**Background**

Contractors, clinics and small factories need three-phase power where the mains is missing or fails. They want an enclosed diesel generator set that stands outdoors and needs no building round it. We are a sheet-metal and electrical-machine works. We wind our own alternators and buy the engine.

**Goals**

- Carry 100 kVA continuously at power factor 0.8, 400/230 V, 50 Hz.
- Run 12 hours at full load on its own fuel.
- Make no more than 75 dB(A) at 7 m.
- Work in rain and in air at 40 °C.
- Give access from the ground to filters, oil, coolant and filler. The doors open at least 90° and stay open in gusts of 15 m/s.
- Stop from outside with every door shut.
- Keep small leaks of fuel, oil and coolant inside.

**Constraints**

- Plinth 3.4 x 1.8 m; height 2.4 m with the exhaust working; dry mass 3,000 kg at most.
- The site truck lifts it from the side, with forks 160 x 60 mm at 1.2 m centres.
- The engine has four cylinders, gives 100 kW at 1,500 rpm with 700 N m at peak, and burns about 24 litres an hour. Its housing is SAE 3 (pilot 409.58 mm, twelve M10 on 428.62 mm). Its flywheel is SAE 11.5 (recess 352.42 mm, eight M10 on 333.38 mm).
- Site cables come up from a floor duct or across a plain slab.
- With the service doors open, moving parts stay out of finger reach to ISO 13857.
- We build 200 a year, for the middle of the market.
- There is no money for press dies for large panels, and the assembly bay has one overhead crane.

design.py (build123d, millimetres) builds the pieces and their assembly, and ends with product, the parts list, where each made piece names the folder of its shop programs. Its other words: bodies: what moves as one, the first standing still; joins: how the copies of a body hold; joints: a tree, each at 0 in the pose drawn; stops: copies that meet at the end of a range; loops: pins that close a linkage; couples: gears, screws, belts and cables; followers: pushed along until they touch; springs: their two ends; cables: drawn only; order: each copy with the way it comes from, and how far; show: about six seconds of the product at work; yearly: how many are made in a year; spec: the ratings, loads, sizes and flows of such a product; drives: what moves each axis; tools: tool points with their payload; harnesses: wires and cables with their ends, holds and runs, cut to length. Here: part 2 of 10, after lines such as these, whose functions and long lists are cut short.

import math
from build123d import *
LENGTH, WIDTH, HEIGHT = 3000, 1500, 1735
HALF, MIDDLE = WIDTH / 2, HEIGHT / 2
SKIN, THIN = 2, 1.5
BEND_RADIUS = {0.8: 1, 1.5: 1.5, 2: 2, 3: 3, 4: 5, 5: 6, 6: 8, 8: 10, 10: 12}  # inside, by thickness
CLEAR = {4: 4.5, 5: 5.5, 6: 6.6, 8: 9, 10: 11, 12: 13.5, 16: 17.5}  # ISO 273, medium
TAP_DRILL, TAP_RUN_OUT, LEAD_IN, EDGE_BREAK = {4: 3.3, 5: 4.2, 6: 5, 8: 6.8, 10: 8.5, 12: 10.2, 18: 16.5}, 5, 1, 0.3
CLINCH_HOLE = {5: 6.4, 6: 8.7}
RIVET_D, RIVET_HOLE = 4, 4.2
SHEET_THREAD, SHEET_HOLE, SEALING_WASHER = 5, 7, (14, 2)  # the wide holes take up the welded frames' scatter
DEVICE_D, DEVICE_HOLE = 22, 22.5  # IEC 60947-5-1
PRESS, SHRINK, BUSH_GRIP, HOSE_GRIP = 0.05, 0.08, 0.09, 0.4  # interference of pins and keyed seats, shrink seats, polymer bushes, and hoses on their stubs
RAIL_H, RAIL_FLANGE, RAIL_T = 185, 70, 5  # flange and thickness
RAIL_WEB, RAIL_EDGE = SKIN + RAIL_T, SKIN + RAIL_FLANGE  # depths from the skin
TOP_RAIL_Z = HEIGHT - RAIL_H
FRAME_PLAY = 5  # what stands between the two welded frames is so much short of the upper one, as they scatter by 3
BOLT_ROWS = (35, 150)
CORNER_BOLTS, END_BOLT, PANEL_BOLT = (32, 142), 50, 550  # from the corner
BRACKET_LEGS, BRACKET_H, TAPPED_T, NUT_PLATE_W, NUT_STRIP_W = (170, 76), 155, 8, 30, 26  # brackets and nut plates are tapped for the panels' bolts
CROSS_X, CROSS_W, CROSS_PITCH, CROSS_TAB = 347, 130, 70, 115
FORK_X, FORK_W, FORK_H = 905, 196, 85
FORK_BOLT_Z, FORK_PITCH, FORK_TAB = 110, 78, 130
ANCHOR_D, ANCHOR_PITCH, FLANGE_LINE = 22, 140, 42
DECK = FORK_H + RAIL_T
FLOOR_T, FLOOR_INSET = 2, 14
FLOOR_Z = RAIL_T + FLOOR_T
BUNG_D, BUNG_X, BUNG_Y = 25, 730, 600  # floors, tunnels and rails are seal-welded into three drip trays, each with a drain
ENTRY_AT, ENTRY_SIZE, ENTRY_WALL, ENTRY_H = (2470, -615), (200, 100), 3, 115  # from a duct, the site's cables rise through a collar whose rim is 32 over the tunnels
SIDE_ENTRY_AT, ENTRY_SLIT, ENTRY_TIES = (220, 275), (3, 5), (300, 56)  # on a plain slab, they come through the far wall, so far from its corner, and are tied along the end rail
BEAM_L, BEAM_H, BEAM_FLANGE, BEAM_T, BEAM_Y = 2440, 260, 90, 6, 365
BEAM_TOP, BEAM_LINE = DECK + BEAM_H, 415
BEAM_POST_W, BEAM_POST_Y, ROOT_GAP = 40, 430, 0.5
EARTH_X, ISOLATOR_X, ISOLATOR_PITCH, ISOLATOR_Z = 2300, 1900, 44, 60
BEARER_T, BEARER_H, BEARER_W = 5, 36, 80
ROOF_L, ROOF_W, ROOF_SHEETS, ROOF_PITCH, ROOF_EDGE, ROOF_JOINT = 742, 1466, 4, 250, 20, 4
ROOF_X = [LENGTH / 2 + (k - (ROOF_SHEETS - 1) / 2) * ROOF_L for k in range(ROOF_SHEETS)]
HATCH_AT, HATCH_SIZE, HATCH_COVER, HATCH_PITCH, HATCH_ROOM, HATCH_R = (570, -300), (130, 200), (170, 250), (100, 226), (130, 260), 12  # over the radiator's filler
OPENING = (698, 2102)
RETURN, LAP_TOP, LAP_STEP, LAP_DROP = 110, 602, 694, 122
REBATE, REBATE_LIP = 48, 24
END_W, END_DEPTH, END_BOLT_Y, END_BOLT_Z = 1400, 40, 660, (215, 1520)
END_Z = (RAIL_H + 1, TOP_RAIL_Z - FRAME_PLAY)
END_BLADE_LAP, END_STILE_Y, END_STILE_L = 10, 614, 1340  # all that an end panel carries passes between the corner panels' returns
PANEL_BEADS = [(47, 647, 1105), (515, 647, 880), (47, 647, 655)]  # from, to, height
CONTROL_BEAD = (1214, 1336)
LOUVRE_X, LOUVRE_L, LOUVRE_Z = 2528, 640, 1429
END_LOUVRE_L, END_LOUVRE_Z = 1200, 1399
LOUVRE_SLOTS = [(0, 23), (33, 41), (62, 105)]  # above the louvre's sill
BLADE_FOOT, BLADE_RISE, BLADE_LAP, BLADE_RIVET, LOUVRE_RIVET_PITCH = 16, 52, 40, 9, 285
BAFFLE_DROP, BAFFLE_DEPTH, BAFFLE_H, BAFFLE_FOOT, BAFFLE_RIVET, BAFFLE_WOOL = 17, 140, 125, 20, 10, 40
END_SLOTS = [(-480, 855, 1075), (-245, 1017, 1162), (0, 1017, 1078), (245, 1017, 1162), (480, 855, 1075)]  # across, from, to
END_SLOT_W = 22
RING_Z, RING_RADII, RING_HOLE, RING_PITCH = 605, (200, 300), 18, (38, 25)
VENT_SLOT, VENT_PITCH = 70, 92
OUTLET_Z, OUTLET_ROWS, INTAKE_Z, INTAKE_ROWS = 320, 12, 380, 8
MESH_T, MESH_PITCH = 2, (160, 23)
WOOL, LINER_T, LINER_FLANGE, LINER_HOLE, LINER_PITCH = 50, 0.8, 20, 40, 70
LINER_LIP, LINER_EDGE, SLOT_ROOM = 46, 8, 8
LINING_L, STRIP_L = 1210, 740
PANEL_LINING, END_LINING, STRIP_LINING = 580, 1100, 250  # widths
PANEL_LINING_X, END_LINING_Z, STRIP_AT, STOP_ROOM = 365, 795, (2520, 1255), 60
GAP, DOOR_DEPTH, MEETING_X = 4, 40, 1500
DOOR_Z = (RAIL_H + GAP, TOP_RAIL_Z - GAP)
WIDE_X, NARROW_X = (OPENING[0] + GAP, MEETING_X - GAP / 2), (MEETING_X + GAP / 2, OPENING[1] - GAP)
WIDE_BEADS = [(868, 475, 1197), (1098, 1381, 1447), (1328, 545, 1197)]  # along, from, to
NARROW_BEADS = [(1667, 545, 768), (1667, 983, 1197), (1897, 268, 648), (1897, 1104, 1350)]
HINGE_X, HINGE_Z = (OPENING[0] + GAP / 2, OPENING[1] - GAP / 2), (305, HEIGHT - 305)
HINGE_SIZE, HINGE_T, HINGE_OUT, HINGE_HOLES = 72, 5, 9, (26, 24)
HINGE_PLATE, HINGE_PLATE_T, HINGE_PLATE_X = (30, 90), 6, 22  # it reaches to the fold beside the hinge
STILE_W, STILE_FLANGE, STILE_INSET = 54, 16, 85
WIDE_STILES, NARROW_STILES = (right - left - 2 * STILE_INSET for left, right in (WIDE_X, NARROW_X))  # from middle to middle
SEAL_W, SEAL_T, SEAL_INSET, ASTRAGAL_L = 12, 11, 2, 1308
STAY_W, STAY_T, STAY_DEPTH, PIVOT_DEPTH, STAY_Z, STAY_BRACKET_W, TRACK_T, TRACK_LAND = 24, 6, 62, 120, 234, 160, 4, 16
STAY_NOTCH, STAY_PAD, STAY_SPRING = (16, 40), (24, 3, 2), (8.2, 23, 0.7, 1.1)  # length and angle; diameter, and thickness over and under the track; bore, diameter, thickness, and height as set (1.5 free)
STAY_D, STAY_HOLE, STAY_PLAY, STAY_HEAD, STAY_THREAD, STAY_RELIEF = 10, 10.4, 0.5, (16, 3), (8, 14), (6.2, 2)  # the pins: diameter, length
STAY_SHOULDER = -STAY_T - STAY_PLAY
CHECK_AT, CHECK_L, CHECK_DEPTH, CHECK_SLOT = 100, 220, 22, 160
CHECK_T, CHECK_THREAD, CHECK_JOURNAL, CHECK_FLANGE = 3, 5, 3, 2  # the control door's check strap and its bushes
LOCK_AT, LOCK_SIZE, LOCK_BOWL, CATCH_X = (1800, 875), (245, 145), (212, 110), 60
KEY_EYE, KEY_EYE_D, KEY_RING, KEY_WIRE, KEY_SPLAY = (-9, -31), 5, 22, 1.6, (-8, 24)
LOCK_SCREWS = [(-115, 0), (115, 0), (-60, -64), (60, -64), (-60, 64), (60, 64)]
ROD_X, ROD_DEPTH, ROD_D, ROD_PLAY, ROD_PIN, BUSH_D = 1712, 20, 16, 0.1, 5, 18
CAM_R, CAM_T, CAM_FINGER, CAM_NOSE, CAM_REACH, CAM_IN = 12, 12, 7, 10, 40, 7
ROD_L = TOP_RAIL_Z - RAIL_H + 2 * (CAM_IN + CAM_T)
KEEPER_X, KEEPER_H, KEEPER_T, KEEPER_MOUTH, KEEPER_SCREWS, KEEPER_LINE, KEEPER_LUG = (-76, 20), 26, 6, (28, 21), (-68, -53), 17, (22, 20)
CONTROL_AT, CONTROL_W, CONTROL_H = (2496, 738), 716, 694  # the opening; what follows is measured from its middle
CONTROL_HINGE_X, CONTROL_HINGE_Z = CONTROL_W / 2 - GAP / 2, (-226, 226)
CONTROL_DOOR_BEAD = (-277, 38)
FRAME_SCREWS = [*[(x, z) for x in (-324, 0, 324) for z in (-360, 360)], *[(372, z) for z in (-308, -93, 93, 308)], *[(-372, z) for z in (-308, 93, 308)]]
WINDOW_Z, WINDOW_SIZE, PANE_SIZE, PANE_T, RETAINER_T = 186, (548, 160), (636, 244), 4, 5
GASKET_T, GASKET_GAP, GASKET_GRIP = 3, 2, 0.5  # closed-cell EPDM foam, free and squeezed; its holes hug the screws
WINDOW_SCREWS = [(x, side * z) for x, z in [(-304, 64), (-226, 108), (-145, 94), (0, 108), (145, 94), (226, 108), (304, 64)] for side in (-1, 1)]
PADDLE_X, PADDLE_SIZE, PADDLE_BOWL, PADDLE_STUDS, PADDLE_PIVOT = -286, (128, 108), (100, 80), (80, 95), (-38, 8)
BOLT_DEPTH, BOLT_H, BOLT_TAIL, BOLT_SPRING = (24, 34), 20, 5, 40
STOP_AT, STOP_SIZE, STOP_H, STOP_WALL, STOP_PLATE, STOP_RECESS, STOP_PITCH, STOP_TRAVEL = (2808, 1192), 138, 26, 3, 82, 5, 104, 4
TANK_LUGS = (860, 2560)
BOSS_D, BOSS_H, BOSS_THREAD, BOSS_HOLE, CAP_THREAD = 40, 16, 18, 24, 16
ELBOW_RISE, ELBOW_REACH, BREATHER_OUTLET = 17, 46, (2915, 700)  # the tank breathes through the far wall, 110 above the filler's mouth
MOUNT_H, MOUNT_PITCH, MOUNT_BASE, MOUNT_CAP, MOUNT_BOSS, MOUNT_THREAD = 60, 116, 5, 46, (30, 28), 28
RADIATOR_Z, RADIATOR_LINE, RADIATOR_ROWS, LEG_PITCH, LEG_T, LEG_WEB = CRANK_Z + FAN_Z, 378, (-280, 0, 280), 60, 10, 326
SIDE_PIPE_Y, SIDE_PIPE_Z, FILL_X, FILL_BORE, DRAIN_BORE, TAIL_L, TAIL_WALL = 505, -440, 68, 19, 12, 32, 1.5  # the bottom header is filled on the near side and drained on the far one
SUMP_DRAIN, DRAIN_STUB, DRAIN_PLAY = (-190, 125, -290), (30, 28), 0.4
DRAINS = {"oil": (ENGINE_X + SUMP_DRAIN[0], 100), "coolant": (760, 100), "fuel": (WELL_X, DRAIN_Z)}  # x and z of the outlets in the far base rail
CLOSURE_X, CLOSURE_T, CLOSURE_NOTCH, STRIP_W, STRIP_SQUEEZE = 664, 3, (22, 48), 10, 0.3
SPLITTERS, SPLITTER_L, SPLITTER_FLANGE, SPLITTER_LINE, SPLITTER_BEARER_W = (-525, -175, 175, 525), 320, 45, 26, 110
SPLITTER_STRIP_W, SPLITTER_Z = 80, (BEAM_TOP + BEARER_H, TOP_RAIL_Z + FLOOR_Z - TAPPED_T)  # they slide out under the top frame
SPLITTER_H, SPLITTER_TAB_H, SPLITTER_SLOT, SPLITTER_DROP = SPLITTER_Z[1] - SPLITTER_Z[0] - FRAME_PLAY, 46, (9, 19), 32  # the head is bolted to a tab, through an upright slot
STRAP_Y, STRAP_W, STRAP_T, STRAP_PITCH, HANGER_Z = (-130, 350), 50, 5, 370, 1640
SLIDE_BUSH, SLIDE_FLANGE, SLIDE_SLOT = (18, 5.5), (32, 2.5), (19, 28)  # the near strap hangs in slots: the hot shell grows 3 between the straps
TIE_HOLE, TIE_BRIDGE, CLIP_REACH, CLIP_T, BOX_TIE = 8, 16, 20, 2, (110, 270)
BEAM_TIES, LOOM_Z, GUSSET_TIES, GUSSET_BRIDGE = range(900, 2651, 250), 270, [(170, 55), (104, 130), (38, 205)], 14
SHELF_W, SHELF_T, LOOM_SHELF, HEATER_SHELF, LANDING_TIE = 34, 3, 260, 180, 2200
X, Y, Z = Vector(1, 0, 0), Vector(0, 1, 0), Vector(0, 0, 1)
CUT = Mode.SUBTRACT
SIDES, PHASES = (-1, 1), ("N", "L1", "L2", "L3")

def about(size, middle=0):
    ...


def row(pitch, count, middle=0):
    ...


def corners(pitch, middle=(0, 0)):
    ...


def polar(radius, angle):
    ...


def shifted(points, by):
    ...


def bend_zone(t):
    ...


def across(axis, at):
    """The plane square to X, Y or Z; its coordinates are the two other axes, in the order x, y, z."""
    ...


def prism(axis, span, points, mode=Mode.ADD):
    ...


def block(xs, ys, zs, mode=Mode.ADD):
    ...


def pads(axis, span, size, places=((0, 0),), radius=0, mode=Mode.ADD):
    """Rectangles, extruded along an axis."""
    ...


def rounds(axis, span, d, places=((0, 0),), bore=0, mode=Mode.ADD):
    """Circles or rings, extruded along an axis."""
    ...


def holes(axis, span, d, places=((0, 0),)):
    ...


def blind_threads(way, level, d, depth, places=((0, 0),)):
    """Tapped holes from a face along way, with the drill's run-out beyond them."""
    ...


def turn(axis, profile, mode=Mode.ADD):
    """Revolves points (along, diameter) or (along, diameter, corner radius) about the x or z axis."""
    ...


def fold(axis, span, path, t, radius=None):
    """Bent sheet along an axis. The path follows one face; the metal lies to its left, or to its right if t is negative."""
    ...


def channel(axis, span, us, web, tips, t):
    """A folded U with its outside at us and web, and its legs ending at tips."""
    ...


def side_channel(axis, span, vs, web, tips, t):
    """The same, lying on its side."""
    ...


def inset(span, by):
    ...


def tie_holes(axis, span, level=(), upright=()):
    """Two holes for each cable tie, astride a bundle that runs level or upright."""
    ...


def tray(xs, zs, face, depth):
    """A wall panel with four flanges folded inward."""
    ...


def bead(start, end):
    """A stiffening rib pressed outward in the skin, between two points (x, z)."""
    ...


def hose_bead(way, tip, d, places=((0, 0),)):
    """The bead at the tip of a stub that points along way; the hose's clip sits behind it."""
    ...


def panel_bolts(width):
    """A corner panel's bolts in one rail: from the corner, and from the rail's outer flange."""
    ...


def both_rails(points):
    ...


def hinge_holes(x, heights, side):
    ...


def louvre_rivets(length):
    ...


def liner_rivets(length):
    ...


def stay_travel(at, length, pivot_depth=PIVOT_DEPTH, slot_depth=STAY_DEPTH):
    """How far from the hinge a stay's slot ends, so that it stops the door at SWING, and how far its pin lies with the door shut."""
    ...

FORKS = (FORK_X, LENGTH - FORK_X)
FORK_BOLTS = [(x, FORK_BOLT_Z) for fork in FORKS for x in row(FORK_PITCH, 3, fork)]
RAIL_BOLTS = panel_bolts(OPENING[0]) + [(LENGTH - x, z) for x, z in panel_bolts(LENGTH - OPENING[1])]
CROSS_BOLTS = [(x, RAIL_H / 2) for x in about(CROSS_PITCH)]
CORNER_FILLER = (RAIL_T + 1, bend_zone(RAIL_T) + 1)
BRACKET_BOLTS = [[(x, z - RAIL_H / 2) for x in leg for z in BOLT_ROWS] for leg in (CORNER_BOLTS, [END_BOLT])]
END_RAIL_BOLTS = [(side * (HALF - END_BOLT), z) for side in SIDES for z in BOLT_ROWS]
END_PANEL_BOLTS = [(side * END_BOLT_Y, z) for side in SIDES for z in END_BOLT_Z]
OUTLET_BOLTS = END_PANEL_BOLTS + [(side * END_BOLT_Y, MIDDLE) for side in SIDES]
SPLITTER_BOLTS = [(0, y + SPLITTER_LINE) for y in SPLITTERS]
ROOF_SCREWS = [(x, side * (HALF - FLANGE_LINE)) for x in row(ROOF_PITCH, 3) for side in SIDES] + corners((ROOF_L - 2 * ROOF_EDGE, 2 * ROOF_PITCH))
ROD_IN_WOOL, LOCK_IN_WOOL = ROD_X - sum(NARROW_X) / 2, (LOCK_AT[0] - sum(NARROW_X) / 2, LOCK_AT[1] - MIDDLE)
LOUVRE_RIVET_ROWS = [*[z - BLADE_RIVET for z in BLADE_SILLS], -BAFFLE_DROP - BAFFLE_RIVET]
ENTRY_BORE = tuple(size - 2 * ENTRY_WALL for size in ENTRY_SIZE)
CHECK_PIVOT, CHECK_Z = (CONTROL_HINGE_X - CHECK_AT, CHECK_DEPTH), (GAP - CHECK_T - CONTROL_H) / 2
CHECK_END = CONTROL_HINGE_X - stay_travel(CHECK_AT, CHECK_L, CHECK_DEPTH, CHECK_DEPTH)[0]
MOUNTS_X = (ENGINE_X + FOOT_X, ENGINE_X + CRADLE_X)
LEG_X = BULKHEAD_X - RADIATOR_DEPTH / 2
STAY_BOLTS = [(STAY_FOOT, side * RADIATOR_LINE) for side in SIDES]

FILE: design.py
# ======== Base and top frame
def side_rail():
    """The channel with the panels' bolt holes, and the notch for the lock's cam."""
    side_channel(X, inset((0, LENGTH), RAIL_WEB + 1), (0, RAIL_H), SKIN, RAIL_EDGE, RAIL_T)
    block((ROD_X - CAM_REACH - 3, ROD_X + CAM_R + 3), (0, ROD_DEPTH + CAM_R), (RAIL_H - KEEPER_MOUTH[1], RAIL_H), CUT)
    holes(Y, (0, RAIL_WEB), CLEAR[10], RAIL_BOLTS)
    holes(Y, (0, RAIL_WEB), SHEET_THREAD, [(ROD_X + x, RAIL_H - KEEPER_LINE) for x in KEEPER_SCREWS])


def make_base_rail(drains=()):
    with BuildPart() as rail:
        side_rail()
        pads(Y, (0, SKIN + bend_zone(RAIL_T) + 1), (FORK_W, 2 * FORK_H), [(x, 0) for x in FORKS], BEND_RADIUS[RAIL_T], CUT)
        holes(Y, (0, RAIL_WEB), CLEAR[10], FORK_BOLTS)
        holes(Z, (0, RAIL_T), ANCHOR_D, [(x, FLANGE_LINE) for fork in FORKS for x in about(ANCHOR_PITCH, fork)])
        if drains:
            holes(Y, (0, RAIL_WEB), DRAIN_STUB[0] + DRAIN_PLAY, drains)
    return rail.part


def make_far_base_rail():
    return mirror(make_base_rail(DRAINS.values()), Plane.XZ)


def make_far_top_rail():
    with BuildPart() as rail:
        side_rail()
        holes(Z, (0, RAIL_T), SHEET_THREAD, [(x, FLANGE_LINE) for sheet in ROOF_X for x in row(ROOF_PITCH, 3, sheet)])
    return rail.part


def make_top_rail():
    return mirror(make_far_top_rail(), Plane.XZ)


def end_rail():
    """Its flanges stop at those of the side rails; its web runs on to the corners."""
    side_channel(X, about(WIDTH - 2 * RAIL_EDGE), (0, RAIL_H), SKIN, RAIL_EDGE, RAIL_T)
    block(about(WIDTH - 2 * RAIL_WEB), (SKIN, RAIL_WEB), inset((0, RAIL_H), bend_zone(RAIL_T) + 1))
    holes(Y, (0, RAIL_WEB), CLEAR[10], END_RAIL_BOLTS)


def make_base_end_rail():
    with BuildPart() as rail:
        end_rail()
        holes(Z, (RAIL_H - RAIL_T, RAIL_H), TIE_HOLE, [(x, ENTRY_TIES[1]) for x in row(ENTRY_TIES[0], 4)])
    return rail.part


def make_top_end_rail():
    with BuildPart() as rail:
        end_rail()
        holes(Z, (RAIL_H - RAIL_T, RAIL_H), SHEET_THREAD, [(side * ROOF_PITCH, ROOF_X[0] - ROOF_L / 2 + ROOF_EDGE) for side in SIDES])
    return rail.part


def make_corner_bracket():
    with BuildPart() as bracket:
        fold(Z, about(BRACKET_H), [(RAIL_WEB, BRACKET_LEGS[1]), (RAIL_WEB, RAIL_WEB), (BRACKET_LEGS[0], RAIL_WEB)], TAPPED_T)
        holes(Y, (0, RAIL_WEB + TAPPED_T), 10, BRACKET_BOLTS[0])
        holes(X, (0, RAIL_WEB + TAPPED_T), 10, BRACKET_BOLTS[1])
    return bracket.part


def make_nut_plate(width):  # inside a rail, behind the edge of a corner panel of that width
    bolts = [(x, z) for x, z in panel_bolts(width) if x >= PANEL_BOLT]
    (left, stem), (low, _), (under, top), (_, right) = (about(NUT_PLATE_W, at) for at in (PANEL_BOLT, *BOLT_ROWS, bolts[-1][0]))
    with BuildPart() as plate:
        prism(Y, about(TAPPED_T), [(left, low, 4), (stem, low, 4), (stem, under, 6), (right, under, 4), (right, top, 4), (left, top, 4)])
        holes(Y, about(TAPPED_T), 10, bolts)
    return plate.part


def make_nut_strip(pitch, count):  # welded behind the tab of a cross member or fork tunnel
    with BuildPart() as strip:
        pads(Y, about(TAPPED_T), (pitch * (count - 1) + NUT_STRIP_W, NUT_STRIP_W), radius=4)
        holes(Y, about(TAPPED_T), 10, [(x, 0) for x in row(pitch, count)])
    return strip.part


def make_corner_filler():  # it shuts the drip tray under the end of an end rail's web, and is welded from inside
    with BuildPart() as filler:
        pads(Z, about(RAIL_EDGE - RAIL_WEB), CORNER_FILLER)
    return filler.part


def make_cross_member():
    span = about(WIDTH - 2 * RAIL_WEB)
    with BuildPart() as member:
        channel(Y, inset(span, bend_zone(RAIL_T)), about(CROSS_W), FLOOR_Z, DECK, RAIL_T)
        channel(X, inset(about(CROSS_W), bend_zone(RAIL_T)), span, FLOOR_Z, CROSS_TAB, RAIL_T)
        holes(Y, span, CLEAR[10], CROSS_BOLTS)
        holes(Z, (0, DECK), CLEAR[10], STAY_BOLTS)
    return member.part


def make_fork_tunnel():
    span, width = about(WIDTH - 2 * RAIL_WEB), about(FORK_W + 2 * RAIL_T)
    with BuildPart() as tunnel:
        channel(Y, inset(span, bend_zone(RAIL_T)), width, DECK, RAIL_T, RAIL_T)
        channel(X, inset(width, bend_zone(RAIL_T)), span, FORK_H, FORK_TAB, RAIL_T)
        for x in about(FORK_W + RAIL_T):  # its walls run on to the rails' webs, and end the drip trays
            prism(X, about(RAIL_T, x), [*[(y, RAIL_T, BEND_RADIUS[RAIL_T]) for y in span], *[(y, DECK - bend_zone(RAIL_T) - 1) for y in span[::-1]]])
        holes(Y, span, CLEAR[10], [(x, FORK_BOLT_Z) for x in row(FORK_PITCH, 3)])
    return tunnel.part


def make_end_floor():
    with BuildPart() as floor:
        block((FLOOR_INSET, FORK_X - FORK_W / 2 - RAIL_T), about(WIDTH - 2 * FLOOR_INSET), (0, FLOOR_T))
        holes(Z, (0, FLOOR_T), BUNG_D, [(BUNG_X, -BUNG_Y)])
    return floor.part


def make_entry_floor():
    with BuildPart() as floor:
        add(make_end_floor())
        pads(Z, (0, FLOOR_T), ENTRY_BORE, [(LENGTH - ENTRY_AT[0], -ENTRY_AT[1])], ENTRY_WALL, CUT)
    return floor.part


def make_entry_collar():
    with BuildPart() as collar:
        pads(Z, (0, ENTRY_H), ENTRY_SIZE, radius=2 * ENTRY_WALL)
        pads(Z, (0, ENTRY_H), ENTRY_BORE, radius=ENTRY_WALL, mode=CUT)
    return collar.part


def make_entry_plug():  # the installer pierces it for the cables
    with BuildPart() as plug:
        pads(Z, (-WOOL, 0), ENTRY_BORE)
    return plug.part


def make_middle_floor():
    with BuildPart() as floor:
        pads(Z, (0, FLOOR_T), (FORKS[1] - FORKS[0] - FORK_W - 2 * RAIL_T, WIDTH - 2 * FLOOR_INSET))
        holes(Z, (0, FLOOR_T), BUNG_D, [(0, BUNG_Y)])
    return floor.part


def make_grommet(hole, bore=0, sheet=SKIN, lip=6):
    with BuildPart() as grommet:
        turn(Z, [(-2, bore), (-2, hole + lip - 2), (0, hole + lip), (0, hole), (sheet, hole), (sheet, hole + 6), (sheet + 3, hole + 4), (sheet + 3, bore)])
    return grommet.part


def make_drain_stub():  # welded into the rail: a plug outside, a beaded hose tail inside
    d, length = DRAIN_STUB
    with BuildPart() as stub:
        rounds(Z, (-length, 0), d)
        rounds(Z, (-length - TAIL_L, -length), DRAIN_BORE)
        hose_bead(-Z, -length - TAIL_L, DRAIN_BORE)
        chamfer(stub.edges().group_by(Axis.Z)[0].sort_by(SortBy.RADIUS)[-1], LEAD_IN)
        blind_threads(-Z, 0, BOSS_THREAD, BOSS_H)
        holes(Z, (-length - TAIL_L, 0), DRAIN_BORE - 2 * TAIL_WALL)
    return stub.part


def make_rail_closure():  # it shuts the rail's channel beside the bulkhead, against hot air
    depth, top, (notch, drop) = RAIL_FLANGE - RAIL_T, RAIL_H - RAIL_T - FLOOR_Z, CLOSURE_NOTCH
    with BuildPart() as closure:
        prism(X, about(CLOSURE_T), [(0, 0, bend_zone(RAIL_T)), (depth, 0), (depth, top), (notch, top), (notch, top - drop, 3), (0, top - drop)])
    return closure.part


def make_beam_closure():
    foot, top = FLOOR_Z - DECK, BEAM_H - BEAM_T
    with BuildPart() as closure:
        prism(X, about(CLOSURE_T), [(0, foot), (BEAM_FLANGE + 20, foot), (BEAM_FLANGE + 20, top, 5), (BEAM_T, top, bend_zone(BEAM_T)), (BEAM_T, BEAM_T, bend_zone(BEAM_T)),
                                    (BEAM_FLANGE + 1, BEAM_T), (BEAM_FLANGE + 1, -0.5), (0, -0.5)])
    return closure.part


def make_far_beam():
    bolts = [*about(LEG_PITCH, LEG_X), *TANK_LUGS, *[x for mount in MOUNTS_X for x in about(MOUNT_PITCH, mount)], *about(ISOLATOR_PITCH, ISOLATOR_X), EARTH_X]
    with BuildPart() as beam:
        side_channel(X, about(BEAM_L), (0, BEAM_H), 0, BEAM_FLANGE, BEAM_T)
        holes(Z, (BEAM_H - BEAM_T, BEAM_H), CLEAR[10], [(x - LENGTH / 2, BEAM_LINE - BEAM_Y) for x in bolts])
    return beam.part


def make_beam():
    return mirror(make_far_beam(), Plane.XZ)


def make_beam_post():  # it props the beam's flange under a mount
    with BuildPart() as post:
        block(about(BEAM_T), about(BEAM_POST_W), (BEAM_T, BEAM_H - BEAM_T - ROOT_GAP))
    return post.part


def make_loom_shelf():  # on a beam's outer face, where both ends of each tie are in reach
    with BuildPart() as shelf:
        block(inset((BEAM_TIES[0], BEAM_TIES[-1]), -SHELF_W / 2), about(SHELF_W), (-SHELF_T, 0))
        tie_holes(Z, (-SHELF_T, 0), [(x, 0) for x in (*BEAM_TIES, LANDING_TIE)])
    return shelf.part


def make_splitter_bearer():
    with BuildPart() as bearer:
        channel(Y, about(END_LOUVRE_L), about(SPLITTER_BEARER_W), BEARER_H, 0, BEARER_T)
        holes(Z, (0, BEARER_H), 8, SPLITTER_BOLTS)
    return bearer.part


def make_splitter_strip():  # under the top frame's cross member, tapped for the radiator's stays
    with BuildPart() as strip:
        pads(Z, (0, TAPPED_T), (SPLITTER_STRIP_W, END_LOUVRE_L))
        holes(Z, (0, TAPPED_T), 10, STAY_BOLTS)
    return strip.part


def make_splitter_tab():  # it hangs from the strip, beside a splitter's head
    with BuildPart() as tab:
        block(about(SPLITTER_STRIP_W - 2 * TAPPED_T), (-TAPPED_T, 0), (-SPLITTER_TAB_H, 0))
        holes(Y, (-TAPPED_T, 0), 8, [(0, -SPLITTER_DROP)])
    return tab.part


def make_silencer_bearer():
    with BuildPart() as bearer:
        channel(Y, about(WIDTH - 2 * RAIL_WEB), about(BEARER_W), 0, BEARER_H, BEARER_T)
        pads(Z, (0, BEARER_T), SLIDE_SLOT, [(0, STRAP_Y[0])], SLIDE_BUSH[0] / 2, CUT)
        holes(Z, (0, BEARER_T), CLEAR[10], [(0, STRAP_Y[1])])
    return bearer.part


def make_roof_bow():
    with BuildPart() as bow:
        channel(Y, about(WIDTH - 2 * RAIL_EDGE), about(BEARER_W + 10), 0, -BEARER_H, BEARER_T)
        holes(Z, (-BEARER_T, 0), SHEET_THREAD, corners((2 * ROOF_EDGE, 2 * ROOF_PITCH)))
    return bow.part


def make_sill_angle():
    with BuildPart() as angle:
        fold(X, about(OPENING[1] - OPENING[0] - 2 * REBATE_LIP - 2), [(0, REBATE_LIP), (0, 0), (18, 0)], SKIN)
    return angle.part


def make_stay_bracket():  # its foot lies under the rail's flange
    web, foot = RAIL_EDGE - PIVOT_DEPTH + BEND_RADIUS[STAY_T] + 2, RAIL_H - RAIL_T - STAY_Z
    with BuildPart() as bracket:
        fold(X, about(STAY_BRACKET_W), [(web - 60, foot), (web, foot), (web, 0), (TRACK_LAND, 0)], -STAY_T)
        holes(Z, (-STAY_T, 0), STAY_HOLE)
    return bracket.part


# ======== Panels, louvres and linings
def corner_panel(corner, jamb, end_bolts=END_PANEL_BOLTS):
    """Skin from a corner to a door: it wraps the corner, laps both rails, and folds into the door's rebate."""
    hand, width = (1 if jamb > corner else -1), abs(jamb - corner)
    flat = width - bend_zone(SKIN)

    def along(points):
        return [(corner + hand * u, v) for u, v in points]

    edge = [(RETURN, 0), (LAP_TOP, 0), *[(x, LAP_DROP) for x in sorted({LAP_STEP, flat})]]
    prism(Y, (0, SKIN), along(edge + [(x, HEIGHT - z) for x, z in edge[::-1]]))
    fold(Z, (0, HEIGHT), along([(0, RETURN), (0, 0), (RETURN, 0)]), hand * SKIN)
    fold(Z, inset((RAIL_H, TOP_RAIL_Z), 1), along([(width - REBATE, 0), (width, 0), (width, REBATE), (width + REBATE_LIP, REBATE)]), hand * SKIN)
    holes(Y, (0, SKIN), CLEAR[10], along(both_rails(panel_bolts(width))))
    holes(Y, (0, SKIN), CLINCH_HOLE[6], along(hinge_holes(width + GAP / 2, HINGE_Z, -1)))
    holes(X, about(2 * SKIN, corner), CLEAR[10], [(HALF - y, z) for y, z in both_rails(END_RAIL_BOLTS) + end_bolts if y > 0])


def louvre_slots(middle, length, sill):
    for low, high in LOUVRE_SLOTS:
        pads(Y, (0, 2 * SKIN), (length, high - low), [(middle, sill + (low + high) / 2)], mode=CUT)
    holes(Y, (0, 2 * SKIN), RIVET_HOLE, [(middle + x, sill + z) for x in louvre_rivets(length) for z in LOUVRE_RIVET_ROWS])


def vent_slots(middle, length, sill, rows):
    pads(Y, (0, 2 * SKIN), (length, VENT_SLOT), [(middle, sill + VENT_SLOT / 2 + k * VENT_PITCH) for k in range(rows)], mode=CUT)


def make_radiator_panel():
    with BuildPart() as panel:
        corner_panel(0, OPENING[0], OUTLET_BOLTS)
        for start, end, z in PANEL_BEADS:
            bead((start, z), (end, z))
    return panel.part


def make_control_panel():
    with BuildPart() as panel:
        corner_panel(LENGTH, OPENING[1])
        louvre_slots(LOUVRE_X, LOUVRE_L, LOUVRE_Z)
        bead(*[(CONTROL_AT[0], z) for z in CONTROL_BEAD])
        pads(Y, (0, SKIN), (CONTROL_W, CONTROL_H), [CONTROL_AT], mode=CUT)
        holes(Y, (0, SKIN), CLEAR[5], shifted(FRAME_SCREWS, CONTROL_AT))
        holes(Y, (0, SKIN), CLEAR[6], shifted(hinge_holes(CONTROL_HINGE_X, CONTROL_HINGE_Z, 1), CONTROL_AT))
        holes(Y, (0, SKIN), 2 * DEVICE_D, [STOP_AT])
        holes(Y, (0, SKIN), CLEAR[4], [(x, STOP_AT[1]) for x in about(STOP_PITCH, STOP_AT[0])])
    return panel.part


def make_intake_panel():
    middle = LENGTH - LOUVRE_X
    with BuildPart() as panel:
        corner_panel(0, LENGTH - OPENING[1])
        louvre_slots(middle, LOUVRE_L, LOUVRE_Z)
        vent_slots(middle, LOUVRE_L, INTAKE_Z, INTAKE_ROWS)
        holes(Y, (0, SKIN), DRAIN_STUB[0] + DRAIN_PLAY, [(LENGTH - BREATHER_OUTLET[0], BREATHER_OUTLET[1])])
        (x, z), (width, height), (slit, corner) = SIDE_ENTRY_AT, ENTRY_BORE, ENTRY_SLIT  # the knock-out of the side entry hangs by its corners
        pads(Y, (0, SKIN), (width - 2 * corner, slit), [(x, v) for v in about(height - slit, z)], mode=CUT)
        pads(Y, (0, SKIN), (slit, height - 2 * corner), [(u, z) for u in about(width - slit, x)], mode=CUT)
    return panel.part


def ring_holes():
    columns, rows = (RING_RADII[1] // pitch + 1 for pitch in RING_PITCH)
    grid = [(i * RING_PITCH[0], (k + i % 2 / 2) * RING_PITCH[1]) for i in range(-columns, columns + 1) for k in range(-rows, rows + 1)]
    return [(x, RING_Z + z) for x, z in grid if RING_RADII[0] <= math.hypot(x, z) <= RING_RADII[1]]


def end_skin(bolts):
    """It laps the corner panels' returns and bolts on from outside; the wide holes take up the frames' scatter."""
    side_channel(X, about(WIDTH - 2 * (RETURN + GAP)), END_Z, 0, END_DEPTH, SKIN)
    block(about(END_W), (0, SKIN), inset(END_Z, bend_zone(SKIN)))
    holes(Y, (0, SKIN), CLEAR[12], bolts)


def make_end_panel():  # with it off, the alternator's cowl, diodes and bearing and the site's cables are in reach
    with BuildPart() as panel:
        end_skin(END_PANEL_BOLTS)
        louvre_slots(0, END_LOUVRE_L, END_LOUVRE_Z)
        for x, low, high in END_SLOTS:
            pads(Y, (0, 2 * SKIN), (END_SLOT_W, high - low), [(x, (low + high) / 2)], 8, CUT)
        holes(Y, (0, 2 * SKIN), RING_HOLE, ring_holes())
    return panel.part


def make_end_stile():  # spot-welded along the end panel's upright edge
    with BuildPart() as stile:
        side_channel(Z, about(END_STILE_L), (0, END_DEPTH), 0, LINER_FLANGE, THIN)
    return stile.part


def make_outlet_panel():  # it bolts on from outside; with it and the splitters out, the radiator can be washed
    with BuildPart() as panel:
        end_skin(OUTLET_BOLTS)
        vent_slots(0, END_LOUVRE_L, OUTLET_Z, OUTLET_ROWS)
    return panel.part


def make_louvre_blade(length, lap=BLADE_LAP):
    with BuildPart() as blade:
        fold(X, about(length + 2 * lap), [(0, -BLADE_FOOT), (0, 0), (BLADE_RISE, BLADE_RISE)], -THIN)
        holes(Y, (0, THIN), RIVET_HOLE, [(x, -BLADE_RIVET) for x in louvre_rivets(length)])
    return blade.part

def make_vent_blade(length):  # its upright lip stops rain and carries the mesh
    with BuildPart() as blade:
        fold(X, about(length), [(0, -BLADE_FOOT), (0, 0), (VENT_SLOT, VENT_SLOT), (VENT_SLOT, VENT_SLOT + BLADE_FOOT)], -THIN)
    return blade.part


def make_mesh(length, rows):
    height = (rows + 0.5) * VENT_PITCH
    with BuildPart() as mesh:
        pads(Y, (MESH_T, 2 * MESH_T), (length + MESH_T, MESH_T), [(0, z) for z in row(MESH_PITCH[1], round(height / MESH_PITCH[1]) + 1)])
        pads(Y, (0, MESH_T), (MESH_T, height), [(x, 0) for x in row(MESH_PITCH[0], length // MESH_PITCH[0] + 1)])
    return mesh.part


def make_intake_baffle(length):
    with BuildPart() as baffle:
        fold(X, about(length), [(0, -BAFFLE_FOOT), (0, 0), (BAFFLE_DEPTH, 0), (BAFFLE_DEPTH, BAFFLE_H)], -THIN)
        holes(Y, (0, THIN), RIVET_HOLE, [(x, -BAFFLE_RIVET) for x in louvre_rivets(length)])
    return baffle.part


def make_baffle_wool(length):
    with BuildPart() as wool:
        block(about(length), (BAFFLE_DEPTH - BAFFLE_WOOL, BAFFLE_DEPTH), (SKIN, BAFFLE_H))
    return wool.part


def make_liner_rail(length):
    with BuildPart() as rail:
        side_channel(Z, about(length), (0, WOOL), 0, LINER_FLANGE, THIN)
        holes(Y, (WOOL - THIN, WOOL), RIVET_HOLE, [(LINER_FLANGE - LINER_EDGE, z) for z in liner_rivets(length)])
    return rail.part


def opening(axis, span, size, at):
    """Round for a diameter, oblong for two sizes."""
    pads(axis, span, size, [at], HATCH_R, CUT) if isinstance(size, tuple) else holes(axis, span, size, [at])


def make_wool(width, length, hole=0, at=(0, 0)):
    with BuildPart() as wool:
        pads(Y, (0, WOOL), (width - 2 * LINER_FLANGE, length))
        if hole:
            opening(Y, (0, WOOL), hole, at)
    return wool.part


def make_end_wool():  # open behind the ring of holes and the slots, which let air in
    with BuildPart() as wool:
        add(make_wool(END_LINING, LINING_L, 2 * (RING_RADII[1] + RING_HOLE), (END_LINING_Z - RING_Z, 0)))
        for x, low, high in END_SLOTS:
            opening(Y, (0, WOOL), (high - low + 2 * SLOT_ROOM, END_SLOT_W + 2 * SLOT_ROOM), (END_LINING_Z - (low + high) / 2, x))
    return wool.part


def make_door_wool(stiles):
    with BuildPart() as wool:
        pads(Y, (0, WOOL), (stiles - STILE_W, LINING_L))
    return wool.part


def make_narrow_door_wool():  # cut back round the lock and its rod
    with BuildPart() as wool:
        add(make_door_wool(NARROW_STILES))
        pads(Y, (0, DOOR_DEPTH - SKIN), (2 * ROD_D, LINING_L), [(ROD_IN_WOOL, 0)], mode=CUT)
        pads(Y, (0, DOOR_DEPTH - SKIN), LOCK_SIZE, [LOCK_IN_WOOL], 10, CUT)
    return wool.part


def make_liner(width, length, hole=0, at=(0, 0), edge=LINER_EDGE):
    columns, rows = (int((size - 2 * margin) // LINER_PITCH) for size, margin in ((width, 2 * edge), (length, LINER_FLANGE)))
    grid = [(x, z) for x in row(LINER_PITCH, columns) for z in row(LINER_PITCH, rows)]
    with BuildPart() as liner:
        side_channel(X, about(width), about(length + 2 * bend_zone(LINER_T)), LINER_T, -LINER_LIP, LINER_T)
        holes(Y, (0, LINER_T), RIVET_HOLE, [(x, z) for x in about(width - 2 * edge) for z in liner_rivets(length)])
        if hole:
            opening(Y, (0, LINER_T), hole, at)
            room = hole if isinstance(hole, tuple) else (hole, hole)
            grid = [p for p in grid if any(2 * abs(u - v) > size + LINER_PITCH for u, v, size in zip(p, at, room))]
        holes(Y, (0, LINER_T), LINER_HOLE, grid)
    return liner.part


def make_door_liner(stiles, rod=False):
    edge = STILE_W / 2 - bend_zone(THIN)
    with BuildPart() as liner:
        add(make_liner(stiles + 2 * edge, LINING_L, edge=edge))
        if rod:
            block(about(2 * ROD_D, ROD_IN_WOOL), (-WOOL, DOOR_DEPTH - SKIN - WOOL), about(HEIGHT), CUT)
    return liner.part


def make_roof_sheet(hole=0, at=(0, 0), nuts=()):
    with BuildPart() as sheet:
        pads(Z, (0, SKIN), (ROOF_L - ROOF_JOINT, ROOF_W), radius=2)
        holes(Z, (0, SKIN), SHEET_HOLE, ROOF_SCREWS)
        if hole:
            opening(Z, (0, SKIN), hole, at)
        if nuts:
            holes(Z, (0, SKIN), CLINCH_HOLE[6], shifted(nuts, at))
    return sheet.part


def make_hatch_cover():
    with BuildPart() as cover:
        pads(Z, (0, SKIN), HATCH_COVER, radius=HATCH_R)
        holes(Z, (0, SKIN), CLEAR[6], corners(HATCH_PITCH))
    return cover.part


def make_hatch_gasket():
    with BuildPart() as gasket:
        pads(Z, (0, GASKET_T), HATCH_COVER, radius=HATCH_R)
        opening(Z, (0, GASKET_T), HATCH_SIZE, (0, 0))
        holes(Z, (0, GASKET_T), 6 - GASKET_GRIP, corners(HATCH_PITCH))
    return gasket.part


def make_roof_sealant():  # gunned into the joints and round the sheets' edges, and struck off level
    with BuildPart() as sealant:
        pads(Z, (0, SKIN), (ROOF_SHEETS * ROOF_L + ROOF_JOINT, ROOF_W + 2 * ROOF_JOINT), radius=2 + ROOF_JOINT)
        pads(Z, (0, SKIN), (ROOF_L - ROOF_JOINT, ROOF_W), [(x, 0) for x in row(ROOF_L, ROOF_SHEETS)], 2, CUT)
    return sealant.part


def make_splitter():
    with BuildPart() as splitter:
        side_channel(X, about(SPLITTER_L), (0, SPLITTER_H), 0, SPLITTER_FLANGE, SKIN)
        holes(Z, (0, SKIN), CLEAR[10], [(0, SPLITTER_LINE)])
        pads(Y, (0, SKIN), SPLITTER_SLOT, [(0, SPLITTER_H + FRAME_PLAY - SPLITTER_DROP)], 4, CUT)
    return splitter.part


def make_splitter_wool():
    with BuildPart() as wool:
        pads(Y, (0, WOOL), (SPLITTER_L, SPLITTER_H - 2 * WOOL))
    return wool.part


# ======== Doors and their hardware
def make_wide_door():
    with BuildPart() as door:
        tray(WIDE_X, DOOR_Z, 0, DOOR_DEPTH)
        for x, low, high in WIDE_BEADS:
            bead((x, low), (x, high))
        holes(Y, (0, SKIN), CLEAR[6], hinge_holes(HINGE_X[0], HINGE_Z, 1))
    return door.part


def make_narrow_door():
    with BuildPart() as door:
        tray(NARROW_X, DOOR_Z, 0, DOOR_DEPTH)
        for x, low, high in NARROW_BEADS:
            bead((x, low), (x, high))
        pads(Y, (0, SKIN), [size + 1 for size in LOCK_BOWL], [LOCK_AT], 5, CUT)
        holes(Y, (0, SKIN), CLEAR[5], shifted(LOCK_SCREWS, LOCK_AT))
        holes(Y, (0, SKIN), CLEAR[6], hinge_holes(HINGE_X[1], HINGE_Z, -1))
        holes(Z, DOOR_Z, BUSH_D, [(ROD_X, ROD_DEPTH)])
    return door.part


def make_top_hat(length, depth):
    """Spot-welded to the skin along both flanges, it closes a box that keeps a door from twisting."""
    half = [(STILE_W / 2 - THIN, depth - THIN), (STILE_W / 2 - THIN, 0), (STILE_W / 2 + STILE_FLANGE, 0)]
    with BuildPart() as hat:
        fold(Z, about(length), [(-x, y) for x, y in half[::-1]] + half, THIN)
    return hat.part


def make_door_stile():
    with BuildPart() as stile:
        add(make_top_hat(LINING_L, WOOL))
        holes(Y, (WOOL - THIN, WOOL), RIVET_HOLE, [(0, z) for z in liner_rivets(LINING_L)])
    return stile.part


def make_astragal():  # the narrow leaf shuts on it, and so holds the wide one
    with BuildPart() as strip:
        fold(Z, about(ASTRAGAL_L), [(0, 12), (0, REBATE), (REBATE_LIP, REBATE)], SKIN)
    return strip.part


def make_door_seal(width, height, seat=REBATE):
    with BuildPart() as seal:
        pads(Y, (REBATE - SEAL_T, seat), (width - 2 * SEAL_INSET, height - 2 * SEAL_INSET))
        pads(Y, (REBATE - SEAL_T, seat), (width - 2 * (SEAL_INSET + SEAL_W), height - 2 * (SEAL_INSET + SEAL_W)), mode=CUT)
    return seal.part


def make_astragal_seal():
    with BuildPart() as seal:
        pads(Y, (REBATE - SEAL_T, REBATE), (SEAL_W, ASTRAGAL_L))
    return seal.part


def hinge_leaf(side, knuckles):
    pads(Y, (-HINGE_T, 0), (22, HINGE_SIZE), [(side * (HINGE_SIZE / 2 - 11), 0)], 4)
    block((side * 10, side * 16), (-HINGE_OUT, 0), about(52))
    for span in knuckles:
        block((0, side * 10), (-HINGE_OUT, -2), span)
        rounds(Z, span, 16, [(0, -HINGE_OUT)])
    holes(Y, (-HINGE_T, 0), CLEAR[6], hinge_holes(0, [0], side))


def make_hinge_frame_leaf():
    with BuildPart() as leaf:
        hinge_leaf(-1, [(-26, -14), (14, 26)])
        rounds(Z, about(56), 8, [(0, -HINGE_OUT)])
    return leaf.part


def make_hinge_door_leaf():
    with BuildPart() as leaf:
        hinge_leaf(1, [about(27.8)])
        holes(Z, about(28), 8.1, [(0, -HINGE_OUT)])
    return leaf.part


def make_hinge_plate(pitch=0):  # welded behind the skin, and tapped for a leaf's screws; in a service door one strip carries both hinges
    with BuildPart() as plate:
        pads(Y, (0, HINGE_PLATE_T), (HINGE_PLATE[0], HINGE_PLATE[1] + pitch), radius=4)
        holes(Y, (0, HINGE_PLATE_T), 6, hinge_holes(-HINGE_PLATE_X, about(pitch) if pitch else [0], 1))
    return plate.part


def make_door_stay(length, thickness=STAY_T, eye=STAY_D):
    with BuildPart() as stay:
        with BuildSketch():
            SlotCenterPoint((length / 2, 0), (length, 0), STAY_W)
        extrude(amount=thickness)
        holes(Z, (0, thickness), eye, [(0, 0), (length, 0)])
    return stay.part


def make_check_bush():  # its screw, set with thread locker, clamps it to the strap and leaves the sheet free under its flange
    with BuildPart() as bush:
        rounds(Z, (0, CHECK_JOURNAL), STAY_D)
        chamfer(bush.edges().sort_by(Axis.Z)[0], EDGE_BREAK)
        rounds(Z, (CHECK_JOURNAL, CHECK_JOURNAL + CHECK_FLANGE), STAY_HEAD[0])
        holes(Z, (0, CHECK_JOURNAL + CHECK_FLANGE), CLEAR[CHECK_THREAD])
    return bush.part


def stay_slot(span, start, end):
    with BuildSketch(across(Z, span[0])) as sketch:
        SlotCenterPoint((Vector(start) + end) / 2, end, STAY_HOLE)
    extrude(sketch.sketch, span[1] - span[0], mode=CUT)


def make_stay_pin():  # pressed into the stay; at the pivot its nut seats on the shoulder and leaves the joint free
    (head, head_h), (thread, thread_l), (root, width) = STAY_HEAD, STAY_THREAD, STAY_RELIEF
    with BuildPart() as pin:
        rounds(Z, (STAY_SHOULDER, STAY_T), STAY_D + PRESS)
        chamfer(pin.edges().sort_by(Axis.Z)[0], EDGE_BREAK)
        rounds(Z, (STAY_SHOULDER - thread_l, STAY_SHOULDER), thread)
        chamfer(pin.edges().sort_by(Axis.Z)[0], LEAD_IN)
        rounds(Z, (STAY_SHOULDER - width, STAY_SHOULDER), thread, bore=root, mode=CUT)
        rounds(Z, (STAY_T, STAY_T + head_h), head)
    return pin.part


def make_stay_track(at, length, side):
    """Measured from the hinge. Wind on the open leaf drives the stay's pin into the notch; the stay is pulled out of it by hand."""
    end, shut = stay_travel(at, length)
    span, skin, (along, out) = (-TRACK_T, 0), SKIN - STAY_DEPTH, polar(*STAY_NOTCH)
    with BuildPart() as track:
        fold(X, (side * (end - 2 * TRACK_LAND), side * (shut + TRACK_LAND + 2)), [(skin, -26), (skin, 0), (TRACK_LAND, 0)], -TRACK_T)
        stay_slot(span, (side * end, 0), (side * (shut + 4), 0))
        stay_slot(span, (side * end, 0), (side * (end + along), -out))
        if side < 0:  # the lock's rod passes
            block(about(ROD_D + 8, ROD_X - HINGE_X[1]), (skin, ROD_DEPTH + CAM_R - STAY_DEPTH), (-bend_zone(TRACK_T) - 3, 0), CUT)
    return track.part


def make_stay_pad(bore, thickness):
    with BuildPart() as pad:
        rounds(Z, (0, thickness), STAY_PAD[0], bore=bore)
    return pad.part


def make_stay_spring():  # its lock nut is set until the pads drag 160 N on the track, which brakes a leaf that the wind takes
    bore, d, t, height = STAY_SPRING
    with BuildPart() as spring:
        turn(Z, [(0, d), (t, d), (height, bore + 3), (height, bore), (height - t, bore), (0, d - 3)])
    return spring.part


def make_lock_dish():
    with BuildPart() as dish:
        pads(Y, (-3, 0), LOCK_SIZE, radius=14)
        chamfer(dish.faces().sort_by(Axis.Y)[0].edges(), 1.5)
        pads(Y, (0, 38), LOCK_BOWL, radius=5)
        pads(Y, (-3, 36.5), [size - 3 for size in LOCK_BOWL], radius=3.5, mode=CUT)
        pads(Y, (4, 37), (44, 76), [(CATCH_X, 0)], 6)  # the catch, with its push button and an eye
        pads(Y, (0, 4), (24, 44), [(CATCH_X, 0)], 5)
        pads(X, about(2, CATCH_X), (2 * (KEY_EYE_D - KEY_EYE[0]), 2 * KEY_EYE_D), [(0, KEY_EYE[1])], 4)
        holes(X, about(2, CATCH_X), KEY_EYE_D, [KEY_EYE])
        block((14, 40), (13, 37), about(30))  # the handle's rest
        holes(Z, about(LOCK_BOWL[1]), ROD_D + 0.4, [(ROD_X - LOCK_AT[0], ROD_DEPTH)])
        holes(Y, (-3, 0), CLEAR[5], LOCK_SCREWS)
    return dish.part


def make_lock_frame():  # behind the skin, tapped for the dish's screws
    with BuildPart() as frame:
        pads(Y, (0, RETAINER_T), LOCK_SIZE, radius=10)
        pads(Y, (0, RETAINER_T), [size + 1 for size in LOCK_BOWL], radius=5, mode=CUT)
        holes(Y, (0, RETAINER_T), SHEET_THREAD, LOCK_SCREWS)
    return frame.part


def make_lock_handle():
    with BuildPart() as handle:
        rounds(Z, about(LOCK_BOWL[1] - 3.4), 26)
        prism(Y, (-15, -7), [(0, -38), (76, -38, 10), (92, -24, 10), (122, -24, 8), (122, 24, 8), (92, 24, 10), (76, 38, 10), (0, 38)])
        rounds(Y, (-17, 8), 26, [(38, 0)])  # key cylinder
        pads(Y, (-17, -12), (2.5, 11), [(38, 0)], mode=CUT)
        holes(Z, about(LOCK_BOWL[1]), ROD_D)
        holes(Y, about(32), ROD_PIN)
    return handle.part


def make_keys():
    with BuildPart() as key:
        rounds(Y, about(2), 20, [(0, -6)])
        prism(Y, about(2), [(-4, -14), (-4, -38), (0, -41), (4, -37), (2, -34), (4, -31), (1, -27), (4, -24), (2, -21), (4, -19), (4, -14)])
        holes(Y, about(2), KEY_EYE_D)
    with BuildPart() as keys:
        Torus(KEY_RING / 2, KEY_WIRE / 2, rotation=(90, 0, 0))
        add([Rot(0, angle, 0) * Pos(0, side / 2, -KEY_RING / 2) * key.part for angle, side in zip(KEY_SPLAY, SIDES)])
    return keys.part


def make_lock_rod():
    with BuildPart() as rod:
        rounds(Z, about(ROD_L), ROD_D)
        holes(Y, about(ROD_D), ROD_PIN, [(0, z) for z in (*about(ROD_L - CAM_T), LOCK_AT[1] - MIDDLE)])
    return rod.part


def make_rod_bush():
    with BuildPart() as bush:
        turn(Z, [(1.5, ROD_D + ROD_PLAY), (1.5, 24), (0, 24), (0, BUSH_D + BUSH_GRIP), (-10, BUSH_D + BUSH_GRIP), (-10, ROD_D + ROD_PLAY)])
    return bush.part


def make_lock_cam():
    nose = CAM_REACH - CAM_NOSE / 2
    with BuildPart() as cam:
        with BuildSketch(across(Z, -CAM_T / 2)) as plan:
            Circle(CAM_R)
            Rectangle(nose, CAM_FINGER, align=(Align.MAX, Align.CENTER))
            with Locations((-nose, 0)):
                Circle(CAM_NOSE / 2)
            fillet(plan.vertices().filter_by_position(Axis.X, -nose, -1), 7)
        extrude(amount=CAM_T)
        holes(Z, about(CAM_T), ROD_D)
        holes(Y, about(2 * CAM_R), ROD_PIN)
    return cam.part


def make_lock_keeper():
    """z is measured from the rail's edge; the cam's round nose rides on the back of the lug and levers the door onto its seal."""
    lug = ROD_DEPTH - CAM_NOSE / 2
    with BuildPart() as keeper:
        pads(Y, (SKIN - KEEPER_T, SKIN), (KEEPER_X[1] - KEEPER_X[0], KEEPER_H), [(sum(KEEPER_X) / 2, -KEEPER_H / 2)], 5)
        pads(Y, (SKIN, lug), KEEPER_LUG, [(KEEPER_LUG[0] / 2 - CAM_REACH - 2, -KEEPER_LUG[1] / 2)], 3)
        pads(Y, (-KEEPER_T, ROD_DEPTH), (KEEPER_MOUTH[0], 2 * KEEPER_MOUTH[1]), radius=3.5, mode=CUT)
        holes(Y, (-KEEPER_T, SKIN), CLEAR[SHEET_THREAD], [(x, -KEEPER_LINE) for x in KEEPER_SCREWS])
    return keeper.part


def make_upper_lock_keeper():
    return mirror(make_lock_keeper(), Plane.XY)


def make_control_door():
    with BuildPart() as door:
        tray(about(CONTROL_W - 2 * GAP), about(CONTROL_H - 2 * GAP), 0, DOOR_DEPTH)
        bead(*[(0, z) for z in CONTROL_DOOR_BEAD])
        pads(Y, (0, SKIN), WINDOW_SIZE, [(0, WINDOW_Z)], 4, CUT)
        pads(Y, (0, SKIN), [size + 1 for size in PADDLE_BOWL], [(PADDLE_X, 0)], 6, CUT)
        block((-CONTROL_W / 2, PADDLE_X), (BOLT_DEPTH[0] - 1, BOLT_DEPTH[1] + 1), about(BOLT_H + 2), CUT)
        holes(Y, (0, SKIN), CLEAR[5], shifted(WINDOW_SCREWS, (0, WINDOW_Z)) + corners(PADDLE_STUDS, (PADDLE_X, 0)))
        holes(Y, (0, SKIN), CLEAR[6], hinge_holes(CONTROL_HINGE_X, CONTROL_HINGE_Z, -1))
        stay_slot((CHECK_Z, CHECK_Z + GAP + SKIN), (CHECK_END, CHECK_DEPTH), (CHECK_END - CHECK_SLOT, CHECK_DEPTH))  # the check strap's track
    return door.part


def make_window_pane():
    with BuildPart() as pane:
        pads(Y, (0, PANE_T), PANE_SIZE, radius=10)
        holes(Y, (0, PANE_T), 7, WINDOW_SCREWS)  # room to swell in the sun
    return pane.part


def make_window_ring(thickness, hole):  # gasket and retainer
    with BuildPart() as ring:
        pads(Y, (0, thickness), PANE_SIZE, radius=10)
        pads(Y, (0, thickness), WINDOW_SIZE, radius=4, mode=CUT)
        holes(Y, (0, thickness), hole, WINDOW_SCREWS)
    return ring.part


def make_latch_housing():
    with BuildPart() as housing:
        pads(Y, (-4, 0), PADDLE_SIZE, radius=14)
        fillet(housing.faces().sort_by(Axis.Y)[0].edges(), 3)
        pads(Y, (0, 22), PADDLE_BOWL, radius=6)
        pads(Y, (-4, 20), [size - 3 for size in PADDLE_BOWL], radius=4.5, mode=CUT)
        block(about(PADDLE_BOWL[0]), (22, BOLT_DEPTH[1] + 2), about(BOLT_H + 5))  # the bolt's guide
        block((-PADDLE_BOWL[0], BOLT_TAIL + BOLT_SPRING), inset(BOLT_DEPTH, -0.1), about(BOLT_H + 0.2), CUT)
        block((PADDLE_PIVOT[0] - 2, PADDLE_PIVOT[0] + 15), (20, BOLT_DEPTH[0]), about(11), CUT)
        rounds(Z, about(PADDLE_BOWL[1]), 4, [PADDLE_PIVOT])
        rounds(Y, (0, 12), 5, corners(PADDLE_STUDS))
    return housing.part


def make_latch_paddle():
    with BuildPart() as paddle:
        pads(Y, (-2, 3), (62, 72), [(-11, 0)], 3)
        rounds(Z, about(PADDLE_BOWL[1] - 3.4), 12, [PADDLE_PIVOT])
        pads(Z, about(10), (4, 24), [(PADDLE_PIVOT[0], PADDLE_PIVOT[1] + 13)], 1.9)  # the finger that draws the bolt
        rounds(Y, (-4, 10), 20, [(-18, 0)])  # key cylinder
        pads(Y, (-4, 0), (9, 2), [(-18, 0)], mode=CUT)
        holes(Z, about(PADDLE_BOWL[1]), 4.1, [PADDLE_PIVOT])
    return paddle.part


def make_latch_bolt():
    nose = -CONTROL_W / 2 - PADDLE_X - 6
    with BuildPart() as bolt:
        prism(Z, about(BOLT_H), [(nose, BOLT_DEPTH[0]), (BOLT_TAIL, BOLT_DEPTH[0]), (BOLT_TAIL, BOLT_DEPTH[1]), (nose + 8, BOLT_DEPTH[1]), (nose, BOLT_DEPTH[0] + 1)])
        block((PADDLE_PIVOT[0] - 14, PADDLE_PIVOT[0] + 2), BOLT_DEPTH, about(11), CUT)
    return bolt.part


def make_latch_spring():
    with BuildPart() as spring:
        rounds(Z, (0, BOLT_SPRING), 8, bore=6.4)
    return spring.part


def make_stop_surround():
    """z points out of the wall."""
    with BuildPart() as surround:
        pads(Z, (0, STOP_H), (STOP_SIZE, STOP_SIZE), radius=10)
        chamfer(surround.faces().sort_by(Axis.Z)[-1].edges(), 8)
        pads(Z, (STOP_H - STOP_RECESS, STOP_H), (STOP_PLATE + 1, STOP_PLATE + 1), radius=2, mode=CUT)
        pads(Z, (0, STOP_H - STOP_RECESS - STOP_WALL), (STOP_SIZE - 2 * STOP_WALL, STOP_SIZE - 2 * STOP_WALL), radius=7, mode=CUT)
        rounds(Z, (0, STOP_H - STOP_RECESS), 11, [(x, 0) for x in about(STOP_PITCH)])
        holes(Z, (0, 14), 3.3, [(x, 0) for x in about(STOP_PITCH)])
        holes(Z, (0, STOP_H), DEVICE_HOLE)
    return surround.part


def make_stop_plate():
    with BuildPart() as plate:
        pads(Z, (0, SKIN), (STOP_PLATE, STOP_PLATE), radius=2)
        holes(Z, (0, SKIN), DEVICE_HOLE)
    return plate.part


def make_device_body(legend=False):
    """A 22 mm switch: bezel above z = 0, thread and contact block below."""
    with BuildPart() as body:
        turn(Z, [(-16, 0), (-16, DEVICE_D), (0, DEVICE_D), (0, 28), (3, 28), (5, 24), (5, 18.2), (-6, 18.2), (-6, 0)])
        pads(Z, (-40, -16), (16, 14), radius=2)
        if legend:
            pads(Z, (0, 1), (36, 52), [(0, 8)], 2)
            holes(Z, (0, 1), 18.2)
            holes(X, (-8, 0), 3, [(y, -32) for y in about(7)])
        else:
            holes(Z, (-40, -32), 3, corners((7, 7)))
    return body.part


def make_stop_button():
    with BuildPart() as button:
        turn(Z, [(STOP_TRAVEL - 6, 0), (STOP_TRAVEL - 6, 18), (12, 18, 3), (12, 0)])
    return button.part


def make_knob(grip):
    with BuildPart() as knob:
        rounds(Z, (-6, 7), 18)
        pads(Z, (7, 19), (7, grip), radius=3)
    return knob.part
